**Take-out robot for injection moulding machines**

**Who and why**
- Moulders with horizontal machines of 100 to 250 t still unload by hand or let parts fall. They need a low-cost top-entry robot that lifts out the moulding and its runner separately.
- Mouldings leave the mould upright and must be laid flat on a conveyor. Drop points vary within a run. Pick-up depth and stripping travel change only with the mould.

**Work**
- Product side: 3 kg including tooling. Runner side: 0.5 kg.
- Pick-up down to 550 mm below the mounting face, and up to 650 mm in front of the platen's mould face.
- Travel along the machine with both sides in use: product 200 mm, runner 80 mm.
- Travel across the machine: 1,150 mm, end to end in 2 s.
- Mould-open time for take-out: 3 s at 350 mm depth.
- Four cycles a minute, three shifts, dusty shop at up to 40 °C.

**Fit**
- Four M16 studs on the fixed platen, 250 mm across the machine by 204 mm along it. The mould face is 137 mm in front of their middle.
- At most 1,350 mm above the mounting face, 2,200 mm across the machine, and 230 kg for the customer's hoist.
- Single-phase 220 V, 600 W; shop air at 0.5 MPa.

**Safety**
- Works inside the machine's guard; stop and guard circuits are linked.
- A stop must drop neither an arm nor the moulding. Loss of air must not drop an arm.

**Business**
- 300 a year. Selling price about €9,000; works cost at most €5,000.
- We are a small machine builder with a steel and machine shop. Tooling for any one piece is limited to €5,000, and our longest milling table takes 2 m.

The designer's answer:

**Which motions deserve a motor**

Only the drop point changes within a run, so only the traverse needs programmable positions. The other motions run between stops that the setter moves at a mould change. Servos on all five main axes would add four motors, drives and reducers, which a €5,000 works cost will not bear. I use one 400 W servo for the traverse and air for everything else.

The product arm carries a wrist that turns the tool plate by 90°. The runner arm carries a two-jaw gripper. Both arms hang between two crosswise profiles, so they share one frame and one pair of rails.

**Reaching 550 mm down under a low roof**

The raised tool's pivot hangs 183 mm above the mounting face, so the brief needs 733 mm of stroke. The top of a one-piece arm must still stand at the slide's upper guide block, 587 mm up, when the arm is down. Raised, it would reach 1,320 mm, and the bend of its cable chain adds 72 mm. That breaks the 1,350 mm limit.

The arm is therefore telescopic. A cylinder moves the middle stage by 400 mm. A toothed belt round two pulleys on that stage has one run clamped to the slide and the other to the inner arm, which therefore moves 800 mm. The robot stands about 1,230 mm high.

Doubling the stroke halves the force. I estimate the inner arm, wrist and load at 7.7 kg and the stage at 6 kg, so holding them takes (2 × 7.7 + 6) × 9.81 = 210 N. At 0.49 MPa a 25 mm cylinder with a 10 mm rod pulls only 202 N. A 32 mm bore with a 12 mm rod pulls 339 N.

At 1.3 m/s at the tool, the absorber takes about 8 J of motion and 7 J of thrust and weight, against its 20 J rating. The cylinder has 410 mm of stroke, so the absorbers stop the arm before the piston meets a cover.

**Two arms on one pair of rails**

The product slide has 300 mm of cylinder stroke and the runner slide 150 mm, but their ranges overlap. Separate ranges would lengthen the overhanging frame. Instead, a stop clamped in the left profile's slot shares out the space between them. As set, the product arm has 179 + 50 = 229 mm and the runner arm 100 mm.

The profiles are 6063 extrusions, 45 × 80 mm. Their section is symmetrical top to bottom, so one die serves both sides. Their slots hold the adjustable stop and the rod blocks. A pair of shims, chosen between 0.5 and 1.5 mm, fits each slide to the measured gap between its rails.

**A traverse that carries its own motor**

A screw of 20 mm lead would have to turn at 3,000 rpm over 1.7 m, and a 20 mm screw whirls well below that. A belt loop driven from the beam's end would be about 3.6 m long. I use a standing belt 1,980 mm long. Two idlers lead it over a pulley on the carriage, with 20 teeth in mesh.

The 10:1 reducer and 40-tooth pulley give 200 mm a turn and 1,000 mm/s. Rated force is 1.27 × 10 × 0.9 / 0.0318 = 359 N, and peak is three times that. The moving mass is estimated at 74 kg with load. Accelerating it at 5 m/s² takes 370 N, and 1,300 mm then takes 1.3 + 0.2 = 1.5 s.

Full braking force stops it in about 34 mm. The limit switch trips at least 39 mm before the buffer at either end. That leaves about 5 ms for the switch and drive to respond, which is to be tested. To save length, each belt bracket also carries a buffer.

**Holding a load far from the platen**

The column is a welded steel box with a long nose under the beam. With the carriage at its far end, the bending moment beside the throat is 0.73 kN × 1.02 m, plus about 0.43 kN·m from own weight. The two 6 mm side plates are 106 mm high there. Alone they would see about 52 MPa in bending. About 33 MPa of it comes and goes with the carriage, against the 40 MPa that continuous fillet welds bear endlessly (EN 1993-1-9).

Even if the whole robot and its load stood at the far end, the two rear studs together would pull 1.95 × 1.07 / 0.285 = 7.3 kN, a light load even for one M16 stud.

The beam is a bought 200 × 100 × 8 mm tube, cut to 1,813 mm to fit our table. Its underside and rail seats are milled by 2.5 mm, and each rail is pushed against a milled shoulder. The rails are size 20, 144 mm apart. With all the moving weight taken at the product arm's outermost position, a block carries about 2.2 kN against a dynamic rating of about 17.7 kN, which gives a nominal life of about 26,000 km at up to 15 km a day.

**Turning the moulding flat**

A 32 mm cylinder turns the wrist through a link and a 30 mm crank. The link stands nearly square to the crank while the tool is upright, where landing shocks come. It holds 10.6 N·m there, but returns the tool from face down with only 339 N × 15 mm = 5.1 N·m.

Landing from 1.3 m/s within 24 mm gives 35 m/s². With gravity, 3 kg centred 20 mm from the plate asks for 3 × 45 × 0.072 = 9.7 N·m, and the flip block and tool plate add about 0.3 N·m. That is 10.0 of 10.6 N·m, and only if the absorber brakes evenly, so it isn't shown to hold: the absorber's peak force has to be worked out before release. Heavy parts that stand further out need a slower down stroke.

The link is hardened C45 with ground eyes, running on hardened pins. The cheeks and flip block are 6061.

**Runner jaws**

Toggle links on both sides of each jaw's ear keep the rod from twisting. Each steel jaw has a vee 2.5 mm deep, so the sprue cannot swing.

**Stops and lost air**

A stop opens a dump valve, which vents the motion cylinders' supply. Check plates under the lift, wrist and runner-gripper valves shut the air in. The tool's grip and vacuum are fed from ahead of the dump valve, so a stop leaves them on. If the air supply itself fails, the cups' line would stand open through the stopped ejector, so the ejector has a check valve that shuts it. A vent valve in the ejector lets the moulding go over the conveyor. Only air can open it, and that comes from the vacuum valve's second port.

A loaded arm starts to sink at about 0.3 MPa. A pressure switch releases spring-driven lock pins at 0.4 MPa. With the arm up, its pin reaches 9 mm under a steel catch. If the arm was down, the catch's ramp pushes the pin back as it rises.

**Making 300 a year without large tools**

- **Pedestal:** laser-cut S235, welded, then milled on the foot and top. A pattern for a hollow casting this long would use up the tooling limit.
- **Arms:** sawn and drilled 6063 extrusions. Two sections serve both arms.
- **Slide plates, cylinder brackets and most wrist pieces:** 6061 milled from block.
- **Covers, trays and control box:** laser-cut and bent steel sheet.
- **Hood:** two vacuum-formed ABS halves, from 5 mm sheet. An injection mould would cost far more than €5,000.

Guides, belts, toothed pulleys, cylinders, valves, motor and reducer are bought.

**Lines, assembly and service**

The valves ride under the hood, so one 10 mm air tube and three cables cross the traverse chain. Two more chains feed the slides and one arches over each arm. The tool's lines run down inside the inner arm.

Each arm is built on the bench. Its endless belt is laid round the bare pulleys before their forks close over them. The runner arm enters from the frame's open end, then the middle stop, then the product arm. The tip plate closes the frame. Each slide has a sensor box where its switches unplug. The regulator knob pulls off before the hood comes away.

**Check against the brief**

- **Payload:** lifting force is enough for 3 kg. At full landing speed the wrist isn't shown to hold it, even centred 20 mm from the plate; if the absorber's peak proves too high, the down stroke must be slower. The runner's 0.5 kg is to be tested.
- **Pick-up depth:** met; the tool's centre reaches 617 mm below the mounting face.
- **Forward reach:** met on the product side, 730 mm. As set, the runner jaws reach 329 mm, and 379 mm at most. If 650 mm is meant for them too, which is to be asked of the buyer, they need a longer stroke, and a longer frame to keep the product arm clear in front of them.
- **Travel along the machine:** met, 229 and 100 mm. The two full cylinder strokes cannot be used together.
- **Laying flat:** the 90° turn is met. One stop sets an arm's depth both in the mould and over the conveyor. Whether the conveyor's height can follow is an open question to the buyer; if not, each lift needs a second stop.
- **Traverse:** met on travel, 1,300 mm. The calculated 1.5 s rests on an estimated mass and is to be tested.
- **Mould-open time:** to be tested. Motion at full speed plus gripping takes 2.2 s, which leaves 0.8 s for acceleration and valve delay.
- **Duty and environment:** to be tested. Motor force averages about 24% of rated (r.m.s., without friction). The guide blocks have wipers, and the control box has a filter fan.
- **Mounting:** met; the foot has four 18 mm holes on 250 × 204 mm.
- **Height and length:** met, about 1,230 mm, and about 1,975 mm including the chain at full travel.
- **Mass:** estimated at 195 kg; to be weighed.
- **Supply:** 220 V and 0.5 MPa met. The 400 W motor and 60 W control supply leave 140 W for losses; input power is to be measured.
- **Stop and air loss:** provided for, to be tested. Holding a vacuum-held moulding without air is missed: the check valve shuts the line, but the cups leak, and the moulding can still fall, even on someone clearing a stop. Before release, the vacuum line needs a reserve that is shown to hold the moulding with the air shut off. Its size has to be worked out from the cups' leak and the time that clearing a stop takes, and against the mould-open time: each 0.1 l drawn down to -60 kPa takes the ejector at least 0.06 l / 40 l/min = 0.09 s. The model doesn't have the reserve yet. A moulding gripped by air can fall too if the air or the power fails: the grip's valve has no check plate, and feeds the grip only with current. Before release it needs a check plate, and the grip's tube on its other port. The model has neither yet.
- **Guard circuits:** met; the machine's stop and guard contacts lie in the robot's stop circuit, and its stop buttons in the machine's.
- **Milling table:** met, 1,813 mm.
- **Cost and tooling:** not costed; the parts list, extrusion dies and forming moulds have to be priced before release. The single servo, bought tube, shared extrusions and formed hood serve both limits.

design.py (build123d, millimetres) builds the pieces and their assembly, and ends with product, the parts list, where each made piece names the folder of its shop programs. Part 1 of 5:

FILE: design.py
"""Take-out robot for an injection moulding machine: a servo traverse and two telescopic pneumatic arms."""
import functools
import math
from collections import defaultdict, namedtuple
from contextlib import contextmanager

from build123d import *


# ---------------------------------------------------------------- sizes
# Pedestal. Its foot and top, and the straightened beam's underside and rail seats, are milled after welding.
PLATE_T, TUBE_H, SKIM, BEAM_TOP = 25, 100, 2.5, 440
FOOT_T = SEAT_T = PLATE_T - SKIM
BEAM_H = TUBE_H - 2 * SKIM
BEAM_Z = BEAM_TOP - BEAM_H
FOOT_X, FOOT_L, FOOT_W = 40, 320, 254
FOOT_BOLTS = (250, 204)  # M16 studs of the platen's spacer; a spanner reaches each nut from the side
FOOT_DRAINS = (220, 90)  # inside the column; the fixture holds the foot by them
COLUMN_W, COLUMN_WALL, COLUMN_TOP = 150, 6, BEAM_Z - SEAT_T
COLUMN_X0, COLUMN_X1 = FOOT_X - FOOT_L / 2, FOOT_X + FOOT_L / 2
BACK_KNEE, BACK_TOP_X, BACK_R = 170, -160, 300
THROAT_Z, THROAT_R, NOSE, NOSE_TOP_X = 213, 48, (1118, 269), 1169
SEAT_X0, SEAT_X1, SEAT_W = -166, 1175, 170
BEAM_BOLT_X, BEAM_BOLT_Y = (-120, 185, 490, 795, 1100), 48
BEAM_DOWELS = BEAM_BOLT_X[0], BEAM_BOLT_X[-1]
DOWEL_HOLE, DOWEL_SLOT = 10.1, 15  # the first dowel places the beam, and the far one, in a slot, only aims it
SEAT_TOOLING = BEAM_BOLT_X[1:-1]  # the top plate is held by these holes before it is welded

# Traverse beam, its HGR20 rails and its HTD 5M belt
BEAM_X0, BEAM_X1, BEAM_W, BEAM_WALL, BEAM_R = -295, 1518, 200, 8, 12
BEAM_FLOOR, BEAM_EARTH = BEAM_WALL - SKIM, (90, 385)
Guide = namedtuple("Guide", "rail_w rail_h screw sink sink_depth height block_w block_l holes thread_depth")
SIZE_20 = Guide(20, 17.5, 5, 9.5, 8.5, 30, 44, 77.5, (32, 36), 6)
SIZE_15 = Guide(15, 15, 4, 7.5, 5.3, 28, 34, 61.4, (26, 26), 5)
RAIL_PITCH = 60
Z_RAIL_X, Z_RAIL_L, Z_RAIL_Y, Z_BLOCK_X, NIPPLE_Z = 622, 1720, 72, 115, 23
RAIL_SHOULDER = Z_RAIL_Y - SIZE_20.rail_w / 2  # each rail is pushed against the milled edge of the tube's raw middle
Belt = namedtuple("Belt", "pitch width teeth outside groove centre back screw screw_at")  # outside, centre: radii of the pulley and of its grooves
Z_BELT = Belt(5, 30, 40, 31.26, 3.2, 30.76, 1.6, 4, 20)
ARM_BELT = Belt(5, 15, 28, 21.7, 3.2, 21.2, 1.6, 4, 12.5)
Z_BELT_Y, Z_BELT_TOP, Z_BELT_ENDS = 22.5, 457.6, (-273, 1512)
ANCHOR_IN, ANCHOR_OUT, ANCHOR_W, ANCHOR_H, ANCHOR_WALL, BUFFER_WALL, ANCHOR_BASE = -21, 25, 98, 38, 8, 12, 6
ANCHOR_SCREWS, STUD_Z, BUFFER_Y = [(-2, y) for y in (-43, -32, 32, 43)], 29, 39
CLAMP_TEETH, CLAMP_ROWS, CLAMP_W, CLAMP_T, TONGUE_T = 15, (-30, 0, 30), 52, 8, 9  # the studs draw the belt to 600 N, and each takes up 13
CLAMP_L = CLAMP_TEETH * Z_BELT.pitch
CAP_L, CAP_WALL, CAP_TONGUE, CAP_SCREW, CAP_CREASE, CAP_LEAN = 99, 2, 20, (10, 60), 30, 8
Z_RANGE = -30, 1270
HOME_DOG, LIMIT_DOGS, HOME_DOG_L, LIMIT_DOG_L, DOG_SCREW_Z = -73, (9, 1371), 36, 56, 420

# Carriage, drive and hood
CARRIAGE_Z = BEAM_TOP + SIZE_20.height
CARRIAGE_L, CARRIAGE_W, CARRIAGE_T = 300, 196, 15
FRAME_Z = CARRIAGE_Z + CARRIAGE_T
MOTOR_Z, BRACKET_Y, BRACKET_T, BRACKET_EAR, EAR_H = 550, 44, 12, 88, 15
FLANGE, PILOT, BOLT_CIRCLE, SHAFT, KEY_W = 60, 50, 70, 14, 5  # 60 frame servo and reducer, DIN 6885 key
REDUCER_L, MOTOR_L, REDUCTION = 79, 125, 10
OUTPUT_SHAFT, OUTPUT_JOURNAL = 16, 20  # the reducer's, on which the pulley overhangs
IDLER_D, IDLER_W, IDLER_GAP, PULLEY_HUB, SET_SCREW_Y = 64, 36, 9, 10, 30  # the belt's back may be bent round 60 or more
IDLER_JOURNAL = 2 * (8 + IDLER_GAP) + BRACKET_T - 1
IDLER_X, IDLER_Z = IDLER_D / 2 + Z_BELT.outside + Z_BELT.back, Z_BELT_TOP + IDLER_D / 2
BRACKET_HALF, STRIKER, STRIKER_SCREW = 77, (12, 24, 10), 6
DECK_Y0, DECK_Y1, DECK_T = 74, 272, 10
DECK_TOP = FRAME_Z + DECK_T
DECK_SCREWS = [(x, 86) for x in (-60, -20, 20, 60)]
Z_SENSORS = HOME_SENSOR, LIMIT_SENSOR = (-25, 134), (70, 112)
EJECTOR_AT, EJECTOR_PORTS = (-58, 232), (-5.5, -16.5, 5.5, 16.5)
HOOD_X, HOOD_WALL, HOOD_EDGE, HOOD_RIM, HOOD_SEAM = 10, 3.2, 14, 488, 1  # the wall is drawn from 5 thick sheet
HOOD_FRONT, HOOD_REAR, HOOD_TOP, HOOD_KNEE, HOOD_CROWN = -112, 324, 822, 630, 36
HOOD_SCREWS = [(0, 730), (0, 577), (277, 730), (277, 612)]
KNOB_AT, GAUGE_AT, SWITCH_AT = (114, 712), (41, 711), (194, 686)
CHAIN_WINDOW, LINE_WINDOW, FRAME_NOTCH = (142, 224, 642), (116, 212, 545), (104, 566.5)
TRUNK_WINDOW, LINE_SILL = (54, 24), DECK_TOP + 14
PANEL_T, PANEL_X = 3, 115
HOOD_HALF = PANEL_X + HOOD_WALL
PANEL_FEET, PANEL_FOOT_X = (125, 258), PANEL_X - 16
SHELF_Y, SHELF_L, SHELF_Z = 50, 110, 606
SHELF_SCREWS = [(SHELF_Y + y, SHELF_Z + 16) for y in (-40, 40)]
MANIFOLD_SCREWS = [(x, y) for x in (-95, 95) for y in (-20, 20)]
VALVE_BOARD, VALVE_BOARD_AT, RELAY_BOARD, BOARD_EDGE, BOARD_T, STANDOFF = (120, 80), (205, 675), (72, 100), 5, 1.6, 12
COIL_PLUGS, TRUNK_PLUG = [(10 * k - 45, 32) for k in range(10)], (0, -12)
SENSOR_PLUGS = {"product": (-37, -32), "runner": (-16, -32), "home": (0, -32), "limit": (14, -32), "pressure": (28, -32), "vacuum": (42, -32)}
CONTROL_PLUG, MACHINE_PLUG = (0, 40), (0, -40)
SLIDE_VALVE, LIFT_VALVE, WRIST_VALVE, JAW_VALVE, LOCK_VALVE, TOOL_VALVE, VACUUM_VALVE, VALVE_COUNT = 0, 2, 4, 5, 6, 7, 8, 9  # the runner arm's slide and lift take the next ones
VALVE_PITCH, MANIFOLD_L, MANIFOLD_H, CHECK_H, CHECKED = 19, 202, 22, 20, range(LIFT_VALVE, LOCK_VALVE)
GALLERIES, SUPPLY_PORT_X, DUMP_PORT_X, PRESSURE_PORT_X = ((-84, 44), (50, 84)), 76, (57, 19), -38  # the dump valve lies between the two galleries
DUMP_AT, DUMP_SCREW, DUMP_PORTS = (235, 728), 23, (-64, -40)

# Crosswise frame
FRAME_W, PROFILE_W, PROFILE_H, PROFILE_Y0, PROFILE_Y1 = 300, 45, 80, -960, 90
PROFILE_X, FRAME_IN = (FRAME_W - PROFILE_W) / 2, FRAME_W / 2 - PROFILE_W
FRAME_MID, FRAME_TOP = FRAME_Z + PROFILE_H / 2, FRAME_Z + PROFILE_H
SIDE_SLOT, PROFILE_BOLTS = 20, (-72, -24, 24, 72)
PROFILE_DOWELS = [(x, y) for x in (-PROFILE_X, PROFILE_X) for y in (-40, 40)]  # they stand in the profiles' lower slots
X_RAIL_Y, X_RAIL_L, RAIL_GROOVE = -538, 800, 1
X_RAIL_X = FRAME_IN + RAIL_GROOVE
TIP_T, TIP_SCREW_X, LUG_L, END_T, SLOT_SINK, LUG_SINK = 12, 80, 20, 10, 6.5, 14.5
TRAY_X0, TRAY_X1, TRAY_Y0, TRAY_Y1, TRAY_T = -302, -152, -962, 130, 2
TRAY_BARS, TRAY_SCREWS, BAR_T = (-915, -112), (-166, -232.5), 10

# Cable chains: the flat ones of the traverse and the slides, and the small one over each arm
CHAIN_W, CHAIN_H, CHAIN_R, CHAIN_PITCH, CHAIN_FOOT_T = 60, 34, 76, 36, 5
Z_CHAIN_Y, Z_CHAIN_END, Z_CHAIN_BEND, Z_CHAIN_FOOT = 183, (131, 620), (912, BEAM_Z + CHAIN_FOOT_T + 0.2 + CHAIN_H / 2 + CHAIN_R), 790
Z_TRAY_X0, Z_TRAY_X1, Z_TRAY_SCREWS = 130, 1500, [(160 + 262 * k, 364) for k in range(6)]
X_CHAIN_Z = FRAME_Z + TRAY_T + CHAIN_FOOT_T + 0.2 + CHAIN_H / 2 + CHAIN_R
X_CHAIN_UNDER = X_CHAIN_Z + CHAIN_R - CHAIN_H / 2
Y_CHAIN_W, Y_CHAIN_H, Y_CHAIN_R, Y_CHAIN_PITCH, Y_CHAIN_Z = 34, 20, 62, 28, 1155
COMB_L, COMB_TEETH, COMB_PITCH = 20, 6, 10
POST_X, POST_T, POST_TOP, POST_SCREWS, POST_W, POST_WINDOW = -162, 3, 750, (660, 680), 48, (26, 30, 613)
POST_BAR_T, POST_BAR_SCREWS, ARM_BRACKET_T, Y_CHAIN_JOINT = 12, (POST_X + 16, POST_X + 30), 4, 1000

# Arms. In an arm's own frame x runs along the traverse and y from the inner arm toward the cylinder.
ARM_X = -20
SLIDE_H, SLIDE_T, SLIDE_Y0, SLIDE_Y1 = 120, 12, -24, 95
BLOCK_SHIM, HOUSING, BLOCK_SINK = 1, 2, 7
SLIDE_OUT = X_RAIL_X - SIZE_15.height - BLOCK_SHIM
SLIDE_IN, SLIDE_MID = SLIDE_OUT - SLIDE_T, SLIDE_OUT - SLIDE_T / 2
SLIDE_Z0, SLIDE_Z1 = FRAME_MID - SLIDE_H / 2, FRAME_MID + SLIDE_H / 2
X_BLOCKS, Y_BLOCKS, INNER_BLOCKS = (4, 66), (-31, 31), (440, 540)
POST_FOOT, EDGE_SCREWS, END_SCREWS, JOINT_SCREW, HANGER_SCREWS, HANGER_Z = (-5, 15), (58, 76), (36, 50), 26, (0, 18), 40
INNER_W, INNER_D, INNER_Z0, INNER_Z1 = 40, 30, 388, 1085
INNER_PORTS = [(x, y) for x in (-14.5, 14.5) for y in (-9.5, 9.5)]
STAGE_W, STAGE_Y0, STAGE_WEB, STAGE_Z0, STAGE_Z1, STAGE_PLATE = 80, 23, 8, 406, 1106, 12
STAGE_Y1 = INNER_D / 2 + SIZE_15.height + STAGE_WEB
STAGE_PORTS = [(x, y) for x in (-33, 33) for y in (29.5, 44.5)]
FRONT_Y = STAGE_Y1 + SIZE_15.height
Y_RAIL_L, STAGE_RAIL_Z, INNER_RAIL_Z = 680, 756, 740
BELT_X, BELT_BACK = 60, ARM_BELT.outside + ARM_BELT.back
PULLEY_Y, PULLEY_Z, FORK_H, FORK_W, FORK_GAP, FORK_SCREW = BELT_BACK - INNER_D / 2, (445, 1055), 39, 32, 20, 6
REAR_CLAMP_Z, REAR_CLAMP_T, CARRIER_SCREW, BELT_ANCHOR_T, LINE_HOLE_Z = 1000, 6, 11, 10, 424
ARM_CLAMP_TEETH = 8
ARM_CLAMP_L = ARM_CLAMP_TEETH * ARM_BELT.pitch
COVER_X, COVER_Y, COVER_T, COVER_SCREWS, COVER_FLANGE_SCREW = 80, -25, 1.5, (-12, 20), 45
COVER_ENDS = -(STAGE_Z1 - STAGE_Z0 + STAGE_PLATE) / 2, (STAGE_Z1 - STAGE_Z0 + STAGE_PLATE) / 2
MOUNT_SCREWS = [(SLIDE_MID - ARM_X, y) for y in EDGE_SCREWS] + [(x, FRONT_Y + SLIDE_T / 2) for x in (43, 77)]
AirCylinder = namedtuple("AirCylinder", "outside bore rod cover piston nose reach port port_at")  # reach: from the shoulder to the rod's end, drawn in
LIFT = AirCylinder(34, 32, 12, 40, 33, 26, 73, 9.7, 15)  # M26 x 1.5 nose, G1/8 ports
CROSS = AirCylinder(28, 25, 10, 24, 16, 22, 50, 9.7, 12)  # ISO 6432, M22 x 1.5 nose, G1/8 ports
LIFT_Y, Y_STROKE, LIFT_SPARE, LIFT_TIES, PORT_EXTENSION = 60, 400, 5, (657, 780, 902), 16
LIFT_STROKE = Y_STROKE + 2 * LIFT_SPARE  # an absorber stops the arm at each end, so that the piston never meets a cover
CROSS_RISE, CROSS_BRACKET_T, CROSS_ABSORBER_X, ROD_BLOCK_GAP, ROD_BLOCK_SCREWS = 67, 10, 92, 33, (26, 46)
CROSS_ABSORBER_L, MIDDLE_STOP_Y, MIDDLE_STOP_T, MIDDLE_STOP_REACH, MIDDLE_STOP_ROWS, MIDDLE_STOP_SCREW = 62, -525, 12, 35, (9, -13), 18
ABSORBER_AT, UP_ABSORBER_AT, HOLDER_T, ABSORBER_TOP, STOP_TOP, STOP_SET = (-31, 75), (30, 70), 15, 675, 1081, 226
STOP_D, STOP_SCREW, PAD_T = 34, 11, 4
LOCK_X, LOCK_OFFSET, LOCK_Z, LOCK_STROKE, HANGER_T, UP_SENSOR_Z = -SLIDE_OUT - 10, -14, 358, 15, 10, 387
LOCK_SCREWS = [(y, z) for y in (-11, 11) for z in (-11, 11)]
LOCK_NOSE = 7  # what the drawn pin stands out of its barrel
SENSOR_SOCKETS, SENSOR_BOX_TOP = [(x, y) for x in (5, 15) for y in (-6, 6)], 44
END_PLATE_T, CATCH_X, CATCH_BAR, CATCH_SCREWS = 10, -48, 12, (15, 29)  # the screws stand so far behind the lock's pin
RAMP_W, RAMP_ANGLE, RAMP_TIP, RAMP_ROOM = 14, 25, 1.5, 2
TOOL_Z = INNER_Z0 - END_PLATE_T

# Wrist
WRIST_Y, WRIST_W, WRIST_D, WRIST_Z0, WRIST_Z1, WRIST_FLOOR, WRIST_PORTS = 18, 48, 40, 240, 350, 282, (285, 332)
WRIST_SCREWS = [(x, WRIST_Y + y) for x in (-17, 17) for y in (-13, 13)]
HEAD_SCREWS = [(x, y) for x in (-27, 27) for y in (-6, 30)]
PIVOT_Y, PIVOT_Z, CHEEK_T, FLIP_W, FLIP_FACE = 2, 183, 8, 47, 44
CRANK, CRANK_RISE, WRIST_LINK = 30, 30, 30  # the link stands nearly square to the crank while the tool is upright, and holds it with 10.6 N m
WRIST_LINK_T, WRIST_FORK_GAP = 5.6, 6.2  # the link is ground on both faces, so that it is always free in the rod's fork
CRANK_Y, CRANK_Z = CRANK * math.cos(math.radians(CRANK_RISE)), CRANK * math.sin(math.radians(CRANK_RISE))
CLEVIS_Z, CLEVIS_LOW = (PIVOT_Z + z + math.sqrt(WRIST_LINK**2 - (WRIST_Y - PIVOT_Y - y) ** 2) for y, z in ((CRANK_Y, CRANK_Z), (CRANK_Z, -CRANK_Y)))
WRIST_STROKE, WRIST_SWITCHES, SPLITTER_AT = CLEVIS_Z - CLEVIS_LOW, ((-10, 326), (10, 288)), (-27, 358)
CHEEK_SCREWS, REST_SCREWS = [(WRIST_Y + y, z) for y in (-12, 12) for z in (246, 259)], [(35, 215), (35, 231)]
TOOL_PLATE, TOOL_SCREW, STOP_SCREW_AT = (82, 52, 8), 11, (-15.5, 36)
COUPLERS, COUPLER_Y, COUPLER_Z, COUPLER_SCREWS = (42, 60, 78), 14, 316, [(-8, 294), (8, 294)]

# Runner gripper
GRIP_X, GRIP_W, GRIP_D, GRIP_Z0, GRIP_Z1, GRIP_GAP, GRIP_PLATE_T, GRIP_PORTS = 18, 38, 26, 248, 348, 20, 3, (290, 326)
BAR_SCREWS, GRIP_SCREW, GRIP_PLATE_Z = (-26, 62), 13, 255
JAW_PIVOT, JAW_ARM, JAW_REACH, TOGGLE, GRIP_STROKE = (8, 208), (5, 18), 42, 15, 6
TOGGLE_T, TOGGLE_EAR, TOGGLE_PLAY = 4, 3, 0.15  # each jaw has a link on both sides of its ear and of the rod's eye, so that nothing twists the rod
SPRUE_SEAT_Z, SPRUE_SEAT_DEPTH, SERRATIONS = 7 - JAW_REACH, 2.5, (13 - JAW_REACH, 16.5 - JAW_REACH)
TOGGLE_Z = JAW_PIVOT[1] + JAW_ARM[1] + math.sqrt(TOGGLE**2 - (JAW_PIVOT[0] + JAW_ARM[0]) ** 2)

# Control box behind the column
BOX_X, BOX_Z, BOX_W, BOX_H, BOX_D, BOX_T, BOX_GAP = -115, 265, 290, 270, 195, 2, 35
BOX_Y = COLUMN_W / 2 + BOX_GAP
BOX_SCREWS = [(x, z) for x in (24, 130) for z in (-115, 39)]
GASKET_T, GASKET_FREE, GASKET_W, DOOR_FLANGE, DOOR_SCREWS, WIRING_Y = 4, 6, 10, 20, (-95, 95), 140
DOOR_FACE = GASKET_T + BOX_T
RELAY_BOARD_AT, FILTER_AT, STOP_BUTTON_AT = (-16, -62), (70, 0), (-60, -54)
SIDE_GLANDS, GLAND_Z, GLAND_HOLE = (45, 73, 101), 98, 16.5  # motor, encoder and control cable
FLOOR_PORTS, PORT_Y = (5, -100, -50), 120  # mains cord, pendant and moulding machine; 118 are free under the sockets for their plugs
FAN_AT, OUTLET_AT, FAN_CUT = (100, 70), (100, 85), 68
EARTH_STUDS, DOOR_STUD, BOND_STUD = [(85, 115), (118, 115)], (-110, 95), (18, 118)  # the first is the mains cord's alone
EARTH_LUGS, LUG_T, LUG_REACH, LUG_H = ((180,), (90, 180, -90)), 0.8, 7.5, 9  # the way each lug on a stud points
UNITS = {  # middle on the back wall; width, height, depth. The servo drive has 63 free above and below it, and 77 for its plugs.
    "Power supply": ((-100, 62), (36, 90, 100)), "Breaker": ((-56, 62), (36, 80, 70)), "Contactor": ((-6, 62), (45, 78, 85)), "Safety relay": ((42, 62), (23, 100, 110)),
    "Servo drive": ((100, 0), (42, 140, 120)), "Controller": ((-95, -62), (70, 80, 42)), "Mains filter": ((46, -62), (36, 34, 40)),
}

# ---------------------------------------------------------------- features
X, Y, Z = Vector(1, 0, 0), Vector(0, 1, 0), Vector(0, 0, 1)
ON_BASE = (Align.CENTER, Align.CENTER, Align.MIN)
CUT = Mode.SUBTRACT
COARSE = {3: 0.5, 4: 0.7, 5: 0.8, 6: 1, 8: 1.25, 10: 1.5, 12: 1.75, 9.7: 0.907}
CLEARANCE = {3: 3.4, 4: 4.5, 5: 5.5, 6: 6.6, 8: 9, 10: 11}
HEAD = {3: 5.5, 4: 7, 5: 8.5, 6: 10, 8: 13, 10: 16}
CLINCH_HOLE, STUD_HOLE = 5.4, 4
COUNTERBORE = {4: 8, 5: 9.5, 6: 11, 8: 14}
LEAD_IN, SLIP, TIGHT = 0.4, 0.02, 0.02  # seats of bearings and dowels are N7
EDGE_BREAK = 0.3  # on the open edges of pieces that are too large to tumble

STEEL, SHEET, TURNING, C45, ALLOY = "mild steel S235", "steel DC01", "free-cutting steel 11SMnPb30", "steel C45", "alloy steel 42CrMo4"
ALUMINIUM, EXTRUSION = "aluminium 6061-T6", "aluminium 6063-T6"
WHITE, GREY, SILVER, ZINC, BLACKENED = "#e9ebf0 paint", "#b9bcbf paint", "#dfe1e4 paint", "zinc steel", "blackened steel"
ANODISED, NAVY, BLACK, CHAIN_BLACK = "aluminium", "#12308f paint", "black plastic", "#17171f plastic"

Bore = namedtuple("Bore", "kind d at along depth pitch")
CATALOGUE, MAKERS, RECORDS, building = {}, {}, {}, []


def piece(name, **entry):
    """Lists a piece. Its record keeps its holes, its threads and its shape before the first hole."""
    def listed(make):
        @functools.cache
        @functools.wraps(make)
        def recorded():
            building.append(RECORDS.setdefault(name, {"blank": None, "bores": [], "threads": []}))
            shape = make()
            building.pop()
            return shape
        CATALOGUE[name], MAKERS[name], recorded.piece = entry, recorded, name
        return recorded
    return listed


def made(name, material, finish):
    return piece(name, folder=name.lower().replace(" ", "_"), material=material, finish=finish)


def bought(name, sold_as, finish, grams, **more):
    return piece(name, bought=sold_as, finish=finish, grams=grams, **more)


def about(size, middle=0):
    return middle - size / 2, middle + size / 2


def facing(at, up, ahead=None):
    return Plane(origin=tuple(at), x_dir=None if ahead is None else tuple(ahead), z_dir=tuple(up)).location


def block(x, y, z, mode=Mode.ADD):
    """A box between two values on each axis."""
    with Locations(tuple(sum(span) / 2 for span in (x, y, z))):
        Box(*(abs(b - a) for a, b in (x, y, z)), mode=mode)


def rounds(d, places, along, length, mode=Mode.ADD):
    with Locations(*[facing(at, along) for at in places]):
        Cylinder(d / 2, length, align=ON_BASE, mode=mode)


def outline(*corners):
    """A polygon; a corner's third number is its radius."""
    with BuildSketch() as sketch:
        Polygon(*[corner[:2] for corner in corners], align=None)
        for x, y, *radius in corners:
            if radius and radius[0]:
                fillet(sketch.vertices().sort_by_distance((x, y, 0))[0], radius[0])
    return sketch.face()


def rectangle(x, y, radius=0):
    return outline((x[0], y[0], radius), (x[1], y[0], radius), (x[1], y[1], radius), (x[0], y[1], radius))


def symmetric(*half):
    """An outline from its right half."""
    return outline(*half, *[(-x, *rest) for x, *rest in reversed(half) if x])


def hexagon(flats):
    return outline(*[polar(flats / math.sqrt(3), 60 * k) for k in range(6)])


def polar(radius, degrees):
    return radius * math.cos(math.radians(degrees)), radius * math.sin(math.radians(degrees))


def folded(thickness, *path):
    """The section of a bent sheet that lies to the left of the path; the inner radius is one thickness, or a corner's third number."""
    points = [Vector(*corner[:2]) for corner in path]
    ways = [(b - a).normalized() for a, b in zip(points, points[1:])]
    near, far = [], []
    for corner, point, a, b in zip(path, points, ways[:1] + ways, ways + ways[-1:]):
        left = Z.cross(a + b) * (thickness / (1 + a.dot(b)))
        turn, inner = a.cross(b).Z, corner[2] if len(corner) > 2 else thickness
        radii = (0, 0) if abs(turn) < 1e-6 else (inner + thickness, inner) if turn > 0 else (inner, inner + thickness)
        near.append((point.X, point.Y, radii[0]))
        far.append((point.X + left.X, point.Y + left.Y, radii[1]))
    return outline(*near, *reversed(far))


def slab(sketch, axis, span, mode=Mode.ADD):
    """Extrudes a sketch along an axis; the sketch's two coordinates are the other axes, in their order."""
    low, high = sorted(span)
    plane, way = {"x": (Plane.YZ.offset(low), X), "y": (Plane.XZ.offset(-low), Y), "z": (Plane.XY.offset(low), Z)}[axis]
    extrude(plane * sketch, amount=high - low, dir=way, mode=mode)


def turned(*profile, mode=Mode.ADD):
    """Revolves (radius, z) corners about z."""
    revolve(Plane.XZ * outline(*profile), axis=Axis.Z, mode=mode)


def thread(male, d, at, along, length, pitch=None):
    start = Vector(at)
    building[-1]["threads"].append({"male": male, "d": d, "pitch": pitch or COARSE[d], "from": list(start), "to": list(start + along * length)})


def bore(p, kind, d, places, along, depth, pitch=0):
    record = building[-1]
    if record["blank"] is None:
        record["blank"] = p.part
    record["bores"] += [Bore(kind, d, Vector(at), along, depth, pitch) for at in places]
    rounds(d, places, along, depth, CUT)


def drill(p, d, places, along, depth):
    bore(p, "drill", d, places, along, depth)


def clear(p, size, places, along, depth, sunk=0):
    """Clearance holes for a screw size, counterbored so deep for its head."""
    drill(p, CLEARANCE[size], places, along, depth)
    if sunk:
        bore(p, "counterbore", COUNTERBORE[size], places, along, sunk)


def tap(p, size, places, along, depth, blind=False, pitch=None):
    pitch = pitch or COARSE[size]
    bore(p, "blind tap" if blind else "tap", size, places, along, depth, pitch)
    if blind:
        rounds(size - pitch, places, along, depth + 2 * pitch, CUT)
    for at in places:
        thread(False, size, at, along, depth, pitch)


def seat(p, d, places, along, depth):
    """A reamed or bored hole with a lead-in."""
    bore(p, "seat", d, places, along, depth)
    with Locations(*[facing(at, along) for at in places]):
        Cone(d / 2 + LEAD_IN, d / 2, LEAD_IN, align=ON_BASE, mode=CUT)


def grid(first, second):
    return [(a, b) for a in first for b in second]


def both(size):
    return -size, size


def rail_holes(length, middle=0):
    count = int((length - 20) // RAIL_PITCH) + 1
    return [middle + (k - (count - 1) / 2) * RAIL_PITCH for k in range(count)]


def block_holes(guide, middles):
    """Across and along the rail, for blocks at these places."""
    return [(across, middle + along) for middle in middles for across in about(guide.holes[0]) for along in about(guide.holes[1])]


def flange_holes():
    return [polar(BOLT_CIRCLE / 2, 45 + 90 * k) for k in range(4)]


def board_holes(size, middle=(0, 0)):
    return grid(about(size[0] - 2 * BOARD_EDGE, middle[0]), about(size[1] - 2 * BOARD_EDGE, middle[1]))


def unit_screws(name):
    (x, z), (_, height, _) = UNITS[name]
    return [(x, z + dz) for dz in about(height + 10)]


class Arm(namedtuple("Arm", "name y side stroke drawn_out lane bend foot")):
    """One arm's frame. The runner arm is the product arm's mirror image, built from the same pieces turned over."""

    def point(self, x, y, z):
        return Vector(ARM_X + x, self.y + self.side * y, z)

    def way(self, along):
        return Vector(along.X, self.side * along.Y, along.Z)

    def place(self, x, y, z, turn=(0, 0, 0), even="z"):
        """even: the piece's own axis along which it is symmetric."""
        plane = Plane(Rot(*turn))
        x_dir, z_dir = (self.way(way) * (self.side if axis == even else 1) for axis, way in (("x", plane.x_dir), ("z", plane.z_dir)))
        return Plane(origin=self.point(x, y, z), x_dir=x_dir, z_dir=z_dir).location

    def stand(self, at, up, ahead=None):
        """For a round or symmetric piece: its z along up, its x along ahead."""
        return facing(self.point(*at), self.way(up), None if ahead is None else self.way(ahead))

    def body(self, link):
        return f"{self.name} {link}"


PRODUCT = Arm("product", y=-634, side=-1, stroke=300, drawn_out=179, lane=-200, bend=-800, foot=-700)
RUNNER = Arm("runner", y=-366, side=1, stroke=150, drawn_out=0, lane=-265, bend=-520, foot=-430)


# ---------------------------------------------------------------- pedestal and traverse beam
@made("Foot plate", STEEL, WHITE)
def make_foot_plate():
    with BuildPart() as p:
        slab(rectangle(about(FOOT_L), about(FOOT_W), 3), "z", (-SKIM, FOOT_T))
        for d, pitches in ((18, FOOT_BOLTS), (8.5, FOOT_DRAINS)):
            drill(p, d, [(x, y, FOOT_T) for x, y in grid(*map(about, pitches))], -Z, PLATE_T)
        block(about(FOOT_L), about(FOOT_W), (-SKIM, 0), CUT)
    return p.part


def column_side(tapped):
    with BuildPart() as p:
        slab(outline((COLUMN_X0, FOOT_T), (COLUMN_X1, FOOT_T), (COLUMN_X1, THROAT_Z, THROAT_R), (*NOSE, 2 * COLUMN_WALL), (NOSE_TOP_X, COLUMN_TOP),
                     (BACK_TOP_X, COLUMN_TOP), (COLUMN_X0, BACK_KNEE, BACK_R)), "y", (0, COLUMN_WALL))
        if tapped:
            tap(p, 6, [(BOX_X + x, COLUMN_WALL, BOX_Z + z) for x, z in BOX_SCREWS], -Y, COLUMN_WALL)
    return p.part


@made("Front side plate", STEEL, WHITE)
def make_front_side_plate():
    return column_side(False)


@made("Rear side plate", STEEL, WHITE)
def make_rear_side_plate():
    return column_side(True)


def column_strip(foot, knee, top):
    """A strip between the side plates; it stops where its square end meets the top plate."""
    slope = Vector(top[0] - knee[0], top[1] - knee[1]).normalized()
    end = Vector(*top) - slope * (COLUMN_WALL * abs(slope.X) / slope.Y)
    return [*foot, knee, (end.X, end.Y)]


@made("Belly strip", STEEL, WHITE)
def make_belly_strip():
    with BuildPart() as p:
        path = column_strip([(COLUMN_X1, FOOT_T), (COLUMN_X1, THROAT_Z, THROAT_R)], NOSE, (NOSE_TOP_X, COLUMN_TOP))
        slab(folded(COLUMN_WALL, *path), "y", about(COLUMN_W - 2 * COLUMN_WALL))
    return p.part


@made("Back strip", STEEL, WHITE)
def make_back_strip():
    with BuildPart() as p:
        path = column_strip([(COLUMN_X0, FOOT_T)], (COLUMN_X0, BACK_KNEE, BACK_R), (BACK_TOP_X, COLUMN_TOP))
        slab(folded(COLUMN_WALL, *reversed(path)), "y", about(COLUMN_W - 2 * COLUMN_WALL))
    return p.part


@made("Top plate", STEEL, WHITE)
def make_top_plate():
    with BuildPart() as p:
        slab(rectangle((SEAT_X0, SEAT_X1), about(SEAT_W), 3), "z", (0, PLATE_T))
        for left, right in zip(BEAM_BOLT_X, BEAM_BOLT_X[1:]):  # windows
            slab(rectangle((left + 22, right - 22), about(110), 20), "z", (0, PLATE_T), CUT)
        tap(p, 10, [(x, y, SEAT_T) for x, y in grid(BEAM_BOLT_X, both(BEAM_BOLT_Y))], -Z, SEAT_T)
        seat(p, 10 - TIGHT, [(x, 0, SEAT_T) for x in BEAM_DOWELS], -Z, SEAT_T)
        drill(p, 8.5, [(x, 0, SEAT_T) for x in SEAT_TOOLING], -Z, SEAT_T)
        block((SEAT_X0, SEAT_X1), about(SEAT_W), (SEAT_T, PLATE_T), CUT)
    return p.part


def anchor_screws():
    return [(end + way * x, Z_BELT_Y + y) for end, way in zip(Z_BELT_ENDS, (-1, 1)) for x, y in ANCHOR_SCREWS]


def dog_screws():
    return [(x + dx, DOG_SCREW_Z) for x in (HOME_DOG, *LIMIT_DOGS) for dx in both(10)]


def bracket_seats():
    """The beam's top beyond the rails' ends, where it is milled right across."""
    left, right = about(Z_RAIL_L, Z_RAIL_X)
    return [rectangle(ends, about(BEAM_W + 20)) for ends in ((BEAM_X0 - 10, left), (right, BEAM_X1 + 10))]


def dowel_slot():
    with BuildSketch() as slot:
        with Locations((BEAM_DOWELS[1], 0)):
            SlotOverall(DOWEL_SLOT, DOWEL_HOLE)
    return slot.face()


@made("Traverse beam", STEEL, WHITE)
def make_traverse_beam():
    with BuildPart() as p:
        slab(rectangle(about(BEAM_W), about(TUBE_H, BEAM_H / 2), BEAM_R), "x", (BEAM_X0, BEAM_X1))
        slab(rectangle(about(BEAM_W - 2 * BEAM_WALL), (BEAM_FLOOR, BEAM_H - BEAM_FLOOR), BEAM_R - BEAM_WALL), "x", (BEAM_X0, BEAM_X1), CUT)
        block((BEAM_X0, BEAM_X1), about(BEAM_W), (-SKIM, 0), CUT)
        for side in (-1, 1):
            block((BEAM_X0, BEAM_X1), (side * RAIL_SHOULDER, side * BEAM_W / 2), (BEAM_H, BEAM_H + SKIM), CUT)
        for end in bracket_seats():
            slab(end, "z", (BEAM_H, BEAM_H + SKIM), CUT)
        slab(dowel_slot(), "z", (0, BEAM_FLOOR), CUT)
        bolts = grid(BEAM_BOLT_X, both(BEAM_BOLT_Y))
        drill(p, 18, [(x, y, BEAM_H + SKIM) for x, y in bolts], -Z, BEAM_WALL)  # the way in for the bolts and their key
        clear(p, 10, [(x, y, 0) for x, y in bolts], Z, BEAM_FLOOR)
        seat(p, DOWEL_HOLE, [(BEAM_DOWELS[0], 0, 0)], Z, BEAM_FLOOR)
        clear(p, 4, [(BEAM_X1 - CAP_SCREW[0], y, 0) for y in both(CAP_SCREW[1])], Z, BEAM_FLOOR)
        tap(p, 5, [(x, y, BEAM_H) for x, y in grid(rail_holes(Z_RAIL_L, Z_RAIL_X), both(Z_RAIL_Y))], -Z, BEAM_FLOOR)
        tap(p, 6, [(x, y, BEAM_H) for x, y in anchor_screws()], -Z, BEAM_FLOOR)
        tap(p, 5, [(x, BEAM_W / 2, z - BEAM_Z) for x, z in Z_TRAY_SCREWS + dog_screws()], -Y, BEAM_WALL)
        tap(p, 4, [(BEAM_EARTH[0], BEAM_W / 2, BEAM_EARTH[1] - BEAM_Z)], -Y, BEAM_WALL)
    return p.part


@made("Beam end cover", STEEL, WHITE)
def make_beam_end_cover():
    with BuildPart() as p:
        slab(rectangle(about(BEAM_W - BEAM_WALL), about(BEAM_H - BEAM_FLOOR), 8), "x", (-3, 0))
    return p.part


def cap_corners(radius=0):
    h = BEAM_H / 2
    return [(0, -h), *[(x, z, radius) for x, z in ((36, -h), (CAP_L, -13), (CAP_L, 19), (56, h))], (0, h)]


def cap_half(x):
    """Half the room between the cap's sides, so far from the beam."""
    return BEAM_W / 2 - CAP_WALL - max(0, x - CAP_CREASE) * math.tan(math.radians(CAP_LEAN))


@made("End cap band", SHEET, NAVY)
def make_end_cap_band():
    runs = FilletPolyline(*[(x, 0, z) for x, z, *_ in cap_corners()], radius=2 * CAP_WALL).edges()
    bends = runs.filter_by(GeomType.CIRCLE)

    def half(at):
        """The band tapers with the sides, but runs square through each bend."""
        return cap_half(max([at.X] + [bend.bounding_box().max.X for bend in bends if bend.distance_to(at) < 0.01]))

    with BuildPart() as p:
        for flat in runs.filter_by(GeomType.LINE):
            ends = [flat @ 0, flat @ 1]
            stations = sorted(ends + [Vector(CAP_CREASE, 0, at.Z) for at in ends if at.X < 0.01], key=lambda at: (at - ends[0]).length)
            face = Face(Wire.make_polygon([at + Y * half(at) for at in stations] + [at - Y * half(at) for at in reversed(stations)]))
            extrude(face, amount=CAP_WALL, dir=face.normal_at() * math.copysign(1, face.normal_at().dot(X * CAP_CREASE - flat.center())))
        for bend in bends:
            inner = [(bend @ t + bend.arc_center) / 2 for t in (0, 0.5, 1)]
            sector = Face(Wire([bend, Edge.make_line(bend @ 1, inner[2]), Edge.make_three_point_arc(*inner), Edge.make_line(inner[0], bend @ 0)]))
            extrude(sector, amount=half(bend @ 0), both=True)
    return p.part


def cap_side(side):
    """Flat to its crease, and leaning in from there to the tip."""
    y, (run, drop) = side * (BEAM_W / 2 - CAP_WALL), polar(CAP_L, -side * CAP_LEAN)
    leaning = Plane(origin=(CAP_CREASE, y, 0), x_dir=(run, drop, 0), z_dir=(drop, -run, 0))
    corners = [((x - CAP_CREASE) * CAP_L / run, *rest) for x, *rest in cap_corners(2 * CAP_WALL)]
    with BuildPart() as p:
        slab(folded(CAP_WALL, *[(0, y), (CAP_CREASE, y), (CAP_CREASE + run, y + drop)][::side]), "z", about(BEAM_H))
        extrude(leaning * (rectangle((1, 2 * CAP_L), both(BEAM_H)) - outline(*corners)), amount=2 * CAP_WALL, both=True, mode=CUT)
    return p.part


@made("End cap front", SHEET, NAVY)
def make_end_cap_front():
    return cap_side(-1)


@made("End cap rear", SHEET, NAVY)
def make_end_cap_rear():
    return cap_side(1)


@made("End cap tongue", STEEL, NAVY)
def make_end_cap_tongue():
    with BuildPart() as p:  # it lies on the tube's floor
        slab(symmetric((BEAM_W / 2 - 12, -CAP_TONGUE, 4), (BEAM_W / 2 - 12, 1), (BEAM_W / 2 - CAP_WALL, 1), (BEAM_W / 2 - CAP_WALL, CAP_CREASE - 4)), "z", (0, 4))
        tap(p, 4, [(x, -CAP_SCREW[0], 0) for x in both(CAP_SCREW[1])], Z, 4)
    return p.part


def tongue_way():
    """The slot in a belt bracket's inner wall; its lips hold the tension block level."""
    top = Z_BELT_TOP + TONGUE_T + 0.1 - BEAM_TOP
    return symmetric((CLAMP_W / 2 + 4, ANCHOR_BASE, 3), (CLAMP_W / 2 + 4, top, 3), (12, top), (12, ANCHOR_H + 8, 3))


@made("Belt bracket", ALUMINIUM, ANODISED)
def make_belt_bracket():
    with BuildPart() as p:
        block((ANCHOR_IN, ANCHOR_OUT), about(ANCHOR_W), (0, ANCHOR_H))
        block((ANCHOR_IN + BUFFER_WALL, ANCHOR_OUT - ANCHOR_WALL), about(ANCHOR_W), (ANCHOR_BASE, ANCHOR_H), CUT)
        clear(p, 6, [(x, y, ANCHOR_BASE) for x, y in ANCHOR_SCREWS], -Z, ANCHOR_BASE)
        clear(p, 8, [(ANCHOR_OUT, 0, STUD_Z)], -X, ANCHOR_WALL)
        tap(p, 6, [(ANCHOR_IN, y, STUD_Z + 2) for y in both(BUFFER_Y)], X, BUFFER_WALL)  # the buffer takes the hole nearer the beam's middle
        slab(tongue_way(), "x", (ANCHOR_IN, ANCHOR_IN + BUFFER_WALL), CUT)
    return p.part


def clamp_screws():
    return grid([x - CLAMP_L / 2 for x in CLAMP_ROWS], both(Z_BELT.screw_at))


@made("Tension block", ALUMINIUM, ANODISED)
def make_tension_block():
    with BuildPart() as p:
        slab(rectangle((-CLAMP_L, 0), about(CLAMP_W), 2), "z", (0, TONGUE_T))
        block((-26, 0), about(20), (TONGUE_T, 20))
        clear(p, Z_BELT.screw, [(x, y, TONGUE_T) for x, y in clamp_screws()], -Z, TONGUE_T, sunk=4.5)
        tap(p, 8, [(0, 0, BEAM_TOP + STUD_Z - Z_BELT_TOP)], -X, 19, blind=True)
    return p.part


def belt_clamp(belt, grooves, width, thickness, rows, holes):
    """Its face lies at z = 0 in the plane of the belt's back; the belt runs along x."""
    floor = belt.outside + belt.back - belt.centre + belt.groove / 2
    with BuildPart() as p:
        slab(rectangle(about(grooves * belt.pitch), about(width), 1), "z", (-thickness, 0))
        block(about(grooves * belt.pitch), about(belt.width + 0.4), (-belt.back, 0), CUT)  # its ridges reach the belt's roots, so that each tooth bears on its whole flank
        with BuildSketch() as teeth:
            with GridLocations(belt.pitch, 0, grooves, 1):
                SlotOverall(belt.width + belt.groove, belt.groove, rotation=90)
        extrude(teeth.sketch, amount=-floor, mode=CUT)
        holes(p, belt.screw, [(x, y, 0) for x, y in grid(rows, both(belt.screw_at))], -Z, thickness)
    return p.part


@made("Traverse belt clamp", ALUMINIUM, ANODISED)
def make_traverse_belt_clamp():
    return belt_clamp(Z_BELT, CLAMP_TEETH, CLAMP_W, CLAMP_T, CLAMP_ROWS, tap)


@made("Traverse tray", SHEET, WHITE)
def make_traverse_tray():
    with BuildPart() as p:
        slab(folded(TRAY_T, (0, 36), (0, -TRAY_T), (124, -TRAY_T), (124, 14)), "x", (Z_TRAY_X0, Z_TRAY_X1))
        clear(p, 5, [(x, 0, z - BEAM_Z) for x, z in Z_TRAY_SCREWS], Y, TRAY_T)
        clear(p, 5, [(Z_CHAIN_FOOT, Z_CHAIN_Y - BEAM_W / 2 + y, 0) for y in both(15)], -Z, TRAY_T)
    return p.part


def dog(y, length):
    with BuildPart() as p:
        slab(folded(3, (y - BEAM_W / 2 + 8, 30), (0, 30), (0, -10)), "x", about(length))
        clear(p, 5, [(x, 0, 0) for x in both(10)], Y, 3)
    return p.part


@made("Home dog", STEEL, ZINC)
def make_home_dog():
    return dog(HOME_SENSOR[1], HOME_DOG_L)


@made("Limit dog", STEEL, ZINC)
def make_limit_dog():
    return dog(LIMIT_SENSOR[1], LIMIT_DOG_L)  # long enough to keep the switch tripped up to the buffer


# ---------------------------------------------------------------- carriage and drive
def carriage_screws():
    return [(along, y + across) for y in both(Z_RAIL_Y) for across, along in block_holes(SIZE_20, both(Z_BLOCK_X))]


def striker_places():
    return [(x, Z_BELT_Y - BUFFER_Y) for x in about(CARRIAGE_L - STRIKER[0])]


def striker_screws():
    return [(x, y + dy) for x, y in striker_places() for dy in both(STRIKER_SCREW)]


@made("Carriage plate", ALUMINIUM, "#3c3f42 paint")
def make_carriage_plate():
    with BuildPart() as p:
        slab(rectangle(about(CARRIAGE_L), about(CARRIAGE_W), 2), "z", (0, CARRIAGE_T))
        slab(symmetric((102, 1.5, 3), (102, 43, 3), (BRACKET_HALF + 3, 43), (BRACKET_HALF + 3, 71, 6.5)), "z", (0, CARRIAGE_T), CUT)  # the drive hangs through
        clear(p, 5, [(x, y, CARRIAGE_T) for x, y in carriage_screws()], -Z, CARRIAGE_T, sunk=8)
        tap(p, 8, [(x, y, CARRIAGE_T) for x, y in grid(both(PROFILE_X), PROFILE_BOLTS)], -Z, CARRIAGE_T)
        seat(p, 8 - TIGHT, [(x, y, CARRIAGE_T) for x, y in PROFILE_DOWELS], -Z, CARRIAGE_T)
        tap(p, 6, [(x, y, CARRIAGE_T) for x, y in DECK_SCREWS + grid(both(BRACKET_EAR), [BRACKET_Y + BRACKET_T / 2])], -Z, CARRIAGE_T)
        tap(p, 5, [(x, y, CARRIAGE_T) for x, y in striker_screws()], -Z, CARRIAGE_T)
    return p.part


@made("Striker", STEEL, BLACKENED)
def make_striker():
    length, width, height = STRIKER
    with BuildPart() as p:  # it carries the plate's end face down, so that the buffer is met squarely
        slab(rectangle(about(length), about(width), 1), "z", (-height, 0))
        clear(p, 5, [(0, y, 0) for y in both(STRIKER_SCREW)], -Z, height)
    return p.part


@made("Motor bracket", ALUMINIUM, ANODISED)
def make_motor_bracket():
    foot, shoulder = CARRIAGE_Z - MOTOR_Z, FRAME_Z - MOTOR_Z
    with BuildPart() as p:
        slab(symmetric((BRACKET_HALF, foot, 3), (BRACKET_HALF, shoulder, 3), (BRACKET_EAR + 8, shoulder), (BRACKET_EAR + 8, shoulder + EAR_H, 2),
                       (BRACKET_HALF, shoulder + EAR_H, 8), (38, 38, 12)), "y", (0, BRACKET_T))
        seat(p, PILOT, [(0, BRACKET_T, 0)], -Y, BRACKET_T)
        seat(p, 12, [(x, BRACKET_T, IDLER_Z - MOTOR_Z) for x in both(IDLER_X)], -Y, BRACKET_T)
        clear(p, 5, [(x, 0, z) for x, z in flange_holes()], Y, BRACKET_T, sunk=5.5)
        clear(p, 6, [(x, BRACKET_T / 2, shoulder + EAR_H) for x in both(BRACKET_EAR)], -Z, EAR_H)
    return p.part


@made("Idler", ALUMINIUM, ANODISED)
def make_idler():
    end, rim, r, shoulder = IDLER_W / 2, Z_BELT.width / 2 + 0.5, IDLER_D / 2, IDLER_GAP / 2
    half = [(12, shoulder), (14 - TIGHT / 2, shoulder), (14 - TIGHT / 2, end - 0.5), (14.5, end), (r + 3, end), (r + 3, rim), (r, rim)]
    with BuildPart() as p:  # seats for two 6001 bearings
        turned(*half, *[(x, -z) for x, z in reversed(half)])
    return p.part


@made("Idler axle", ALLOY, BLACKENED)
def make_idler_axle():
    with BuildPart() as p:  # from bar that is sold quenched and tempered
        turned((0, -4), (7.5, -4), (8, -3.5), (8, 0), (6 - SLIP / 2, 0), (6 - SLIP / 2, IDLER_JOURNAL - 0.5), (5.5, IDLER_JOURNAL),
               *[(r, IDLER_JOURNAL + z) for r, z in ((4, 0), (4, 3), (5, 3), (5, 12), (4, 13), (0, 13))])
        thread(True, 10, (0, 0, IDLER_JOURNAL + 3), Z, 10)
    return p.part


@made("Idler spacer", TURNING, BLACKENED)
def make_idler_spacer():
    with BuildPart() as p:
        turned((6.1, 0), (8, 0), (8, IDLER_GAP), (6.1, IDLER_GAP))
    return p.part


def panel_feet():
    return grid(about(2 * PANEL_FOOT_X, HOOD_X), PANEL_FEET)


@made("Deck", ALUMINIUM, "#3c3f42 paint")
def make_deck():
    left, right = about(2 * PANEL_X - 1, HOOD_X)
    with BuildPart() as p:
        slab(outline((left, DECK_Y0, 3), (FRAME_IN - 2, DECK_Y0, 3), (FRAME_IN - 2, 103, 6.5), (right, 103, 2), (right, DECK_Y1, 3), (left, DECK_Y1, 3)), "z", (0, DECK_T))
        slab(rectangle((-35, 85), (160, 255), 15), "z", (0, DECK_T), CUT)  # cooling air for the motor
        clear(p, 6, [(x, y, DECK_T) for x, y in DECK_SCREWS], -Z, DECK_T)
        tap(p, 5, [(x, y, DECK_T) for x, y in panel_feet()], -Z, DECK_T)
        tap(p, 4, [(EJECTOR_AT[0], y, DECK_T) for y in about(60, EJECTOR_AT[1])], -Z, DECK_T)
        tap(p, 12, [(x, y, DECK_T) for x, y in Z_SENSORS], -Z, DECK_T, pitch=1)
    return p.part


def hood_panel(p, side):
    """The upright that carries one half of the hood."""
    path = [(0, 745), (0, DECK_TOP), (-side * 26, DECK_TOP)]
    slab(folded(PANEL_T, *path[::-side]), "y", (-15, 285))
    slab(outline((-20, 490), (108, 490), (108, FRAME_TOP + 3, 4), (-20, FRAME_TOP + 3)), "x", both(30), CUT)
    slab(outline((DECK_Y1 - 2, 490), (290, 490), (290, 600), (DECK_Y1 - 2, 575)), "x", both(30), CUT)
    slab(rectangle((10, 125), (642, 680), 8), "x", both(30), CUT)


def panel_holes(p, side):
    drill(p, CLINCH_HOLE, [(0, y, z) for y, z in HOOD_SCREWS], X * -side, PANEL_T)
    drill(p, STUD_HOLE, [(0, y, z) for y, z in SHELF_SCREWS], X * -side, PANEL_T)
    clear(p, 5, [(side * (PANEL_FOOT_X - PANEL_X), y, DECK_TOP) for y in PANEL_FEET], Z, PANEL_T)


def z_chain_bracket_screws():
    return [(Z_CHAIN_Y + y, Z_CHAIN_END[1] - 45) for y in both(20)]


def dump_valve_studs():
    return [(DUMP_AT[0] + y, DUMP_AT[1]) for y in both(DUMP_SCREW)]


@made("Right panel", SHEET, WHITE)
def make_right_panel():
    with BuildPart() as p:
        hood_panel(p, 1)
        slab(rectangle(about(TRUNK_WINDOW[0], Z_CHAIN_Y), about(TRUNK_WINDOW[1], Z_CHAIN_END[1]), 5), "x", both(30), CUT)
        slab(rectangle(about(28.4, SWITCH_AT[0]), about(28.4, SWITCH_AT[1]), 1), "x", both(30), CUT)
        panel_holes(p, 1)
        drill(p, 30.5, [(0, *KNOB_AT)], -X, PANEL_T)
        drill(p, 26.5, [(0, *GAUGE_AT)], -X, PANEL_T)
        drill(p, CLINCH_HOLE, [(0, y, z) for y, z in z_chain_bracket_screws()], -X, PANEL_T)
        drill(p, STUD_HOLE, [(0, y, z) for y, z in dump_valve_studs()], -X, PANEL_T)
    return p.part

@made("Left panel", SHEET, WHITE)
def make_left_panel():
    with BuildPart() as p:
        hood_panel(p, -1)
        slab(rectangle(LINE_WINDOW[:2], (LINE_SILL, LINE_WINDOW[2]), 5), "x", both(30), CUT)
        panel_holes(p, -1)
        drill(p, CLINCH_HOLE, [(0, y, z) for y, z in board_holes(VALVE_BOARD, VALVE_BOARD_AT)], X, PANEL_T)
    return p.part


@made("Valve shelf", SHEET, WHITE)
def make_valve_shelf():
    half = PANEL_X - PANEL_T
    with BuildPart() as p:
        slab(folded(PANEL_T, (-half, 26), (-half, 0), (half, 0), (half, 26)), "y", about(SHELF_L))
        for side in (-1, 1):
            clear(p, 4, [(side * half, y - SHELF_Y, z - SHELF_Z) for y, z in SHELF_SCREWS], X * -side, PANEL_T)
        drill(p, CLINCH_HOLE, [(x, y, PANEL_T) for x, y in MANIFOLD_SCREWS], -Z, PANEL_T)
    return p.part


@made("Traverse chain bracket", SHEET, WHITE)
def make_traverse_chain_bracket():
    top = Z_CHAIN_END[1] - CHAIN_H / 2
    with BuildPart() as p:
        slab(folded(3, (38, top), (0, top), (0, top - 42)), "y", about(CHAIN_W + 8))
        clear(p, 4, [(0, y - Z_CHAIN_Y, z) for y, z in z_chain_bracket_screws()], X, 3)
        clear(p, 5, [(24, y, top) for y in both(15)], -Z, 3)
    return p.part


def hood_section(part_way, inset):
    """The hood's outline from the side, between its seam (0) and its flank (1)."""
    crown = 0.15 * part_way + 0.85 * part_way**2
    slope = HOOD_CROWN * (0.15 + 1.7 * part_way) / HOOD_HALF
    top, front, rear = HOOD_TOP - HOOD_CROWN * crown - inset * math.hypot(1, slope), HOOD_FRONT + 6.5 * part_way + 7.5 * part_way**2 + inset, HOOD_REAR - 7 * part_way - inset
    bottom, knee = HOOD_RIM - 30 + 7 * part_way, 4 * part_way + inset / 3
    return outline((front, bottom, 20), (front, HOOD_KNEE, 200), (front + 46 - 8 * crown - inset / 4, top, 100 - 62 * crown - inset), (rear, top, 62 - inset),
                   (rear, 584 + knee, 30 - inset), (rear - 24, 548 + knee, 30 + inset), (rear - 30, bottom, 20))


@functools.cache
def hood_form(side, inset):
    """The solid inside the hood's skin, less inset all round. It runs on below the rim, where the moulding is trimmed."""
    depth = HOOD_HALF - inset
    with BuildPart() as p:
        loft([Plane.YZ.offset(side * depth * k / 3) * hood_section(depth * k / 3 / HOOD_HALF, inset) for k in range(4)])
        fillet(p.faces().sort_by(Axis.X)[-1 if side > 0 else 0].edges(), HOOD_EDGE - inset)
    return p.part


def hood_notch(side):
    """How far in the hood is cut away over a crosswise profile."""
    return side * (FRAME_IN - 13) - HOOD_X


def hood_windows(side):
    *lines, top = CHAIN_WINDOW if side > 0 else (LINE_WINDOW[0] - 4, LINE_WINDOW[1] + 4, LINE_WINDOW[2] + 4)
    windows = [rectangle((HOOD_FRONT - 8, FRAME_NOTCH[0]), (HOOD_RIM - 8, FRAME_NOTCH[1]), 6), rectangle(lines, (HOOD_RIM - 8, top), 6)]
    return windows + [rectangle(about(36, SWITCH_AT[0]), about(36, SWITCH_AT[1]), 5.5)] * (side > 0)


def hood_half(p, side):
    add(hood_form(side, 0))
    add(hood_form(side, HOOD_WALL), mode=CUT)
    block(both(200), both(400), (400, HOOD_RIM), CUT)
    block(about(HOOD_SEAM), both(400), (400, 900), CUT)
    for window in hood_windows(side):
        slab(window, "x", (hood_notch(side), side * 130), CUT)
    clear(p, 4, [(side * HOOD_HALF, y, z) for y, z in HOOD_SCREWS], X * -side, HOOD_WALL)


@made("Right hood half", "ABS", WHITE)
def make_right_hood_half():
    with BuildPart() as p:
        hood_half(p, 1)
        drill(p, 40, [(HOOD_HALF, *KNOB_AT)], -X, HOOD_WALL)
        drill(p, 33, [(HOOD_HALF, *GAUGE_AT)], -X, HOOD_WALL)
    return p.part


@made("Left hood half", "ABS", WHITE)
def make_left_hood_half():
    with BuildPart() as p:
        hood_half(p, -1)
    return p.part


# ---------------------------------------------------------------- crosswise frame
def rail_groove():
    return rectangle(about(X_RAIL_L + 16, X_RAIL_Y), about(SIZE_15.rail_w + 0.05), 6.5)


def frame_profile(p, side):
    """A 45 x 80 extrusion with four slots and two screw ports; its rail lies in a milled groove on the face toward the frame's middle."""
    w, h = PROFILE_W / 2, PROFILE_H / 2
    with BuildSketch() as section:
        RectangleRounded(PROFILE_W, PROFILE_H, 1.5)
        for up in (-1, 1):
            for width, depth, z in ((8.2, 4, h - 2), (16.5, 6.5, h - 7.25)):  # slot 8
                with Locations((0, up * z)):
                    Rectangle(width, depth, mode=CUT)
            for depth, width, x in ((2, 6.2, w - 1), (4, 11, w - 4)):  # slot 6
                with Locations((side * x, up * SIDE_SLOT)):
                    Rectangle(depth, width, mode=CUT)
            for x, z, width, height in ((-13.75, 20.5, 11.5, 10), (10.5, 20.5, 5, 10), (-15.5, 33, 8, 8), (15.5, 33, 8, 8)):
                with Locations((side * x, up * z)):
                    RectangleRounded(width, height, 1.5, mode=CUT)
            with Locations((0, up * SIDE_SLOT)):
                Circle(2.1, mode=CUT)
        for x, width in ((-11, 6), (13.5, 11)):  # the bolts clamp the web between these
            with Locations((side * x, 0)):
                RectangleRounded(width, 25, 2.5, mode=CUT)
        with Locations(*[(side * (w + 5.8), z) for z in (-9, -3, 3, 9)]):  # decor grooves
            Circle(6, mode=CUT)
    slab(section.sketch, "y", (PROFILE_Y0, PROFILE_Y1))
    clear(p, 5, [(side * w, PROFILE_Y0 + LUG_L / 2, z) for z in (-SIDE_SLOT, 0, SIDE_SLOT)], X * -side, PROFILE_W)
    for depth, heights in ((SLOT_SINK, both(SIDE_SLOT)), (LUG_SINK, [0])):
        bore(p, "counterbore", COUNTERBORE[5], [(side * w, PROFILE_Y0 + LUG_L / 2, z) for z in heights], X * -side, depth)
    clear(p, 8, [(0, y, h) for y in PROFILE_BOLTS], -Z, PROFILE_H, sunk=12)
    slab(rail_groove(), "x", (-side * w, side * (RAIL_GROOVE - w)), CUT)
    tap(p, 4, [(side * (RAIL_GROOVE - w), y, 0) for y in rail_holes(X_RAIL_L, X_RAIL_Y)], X * side, 8.5 - RAIL_GROOVE)
    tap(p, 5, [(0, PROFILE_Y1, z) for z in both(SIDE_SLOT)], -Y, 11)


@made("Right profile", EXTRUSION, SILVER)
def make_right_profile():
    with BuildPart() as p:
        frame_profile(p, 1)
    return p.part


@made("Left profile", EXTRUSION, SILVER)
def make_left_profile():
    with BuildPart() as p:
        frame_profile(p, -1)
    return p.part


@made("Profile end plate", ALUMINIUM, SILVER)
def make_profile_end_plate():
    with BuildPart() as p:
        slab(rectangle(about(PROFILE_W), about(PROFILE_H), 2), "y", (0, END_T))
        clear(p, 5, [(0, END_T, z) for z in both(SIDE_SLOT)], -Y, END_T, sunk=6)
    return p.part


@made("Tip plate", ALUMINIUM, SILVER)
def make_tip_plate():
    w, h = FRAME_W / 2, PROFILE_H / 2
    with BuildPart() as p:
        slab(symmetric((0, -h - 25, 240), (88, -h, 60), (w, -h, 2), (w, h, 2), (100, h, 2), (100, 19, 7), (0, -9, 230)), "y", (-TIP_T, 0))
        clear(p, 8, [(x, -TIP_T, 0) for x in both(TIP_SCREW_X)], Y, TIP_T, sunk=8)
    return p.part


@made("Tip lug", ALUMINIUM, SILVER)
def make_tip_lug():
    with BuildPart() as p:  # it joins the tip plate to a profile and ends the slides' way
        slab(symmetric((9, -36, 3), (27, -18, 3), (27, 0)), "z", about(LUG_L))
        tap(p, 8, [(0, TIP_SCREW_X - FRAME_IN, LUG_L / 2)], -Z, LUG_L)
        tap(p, 5, [(x, 0, 0) for x in (-SIDE_SLOT, 0, SIDE_SLOT)], -Y, 13, blind=True)
    return p.part
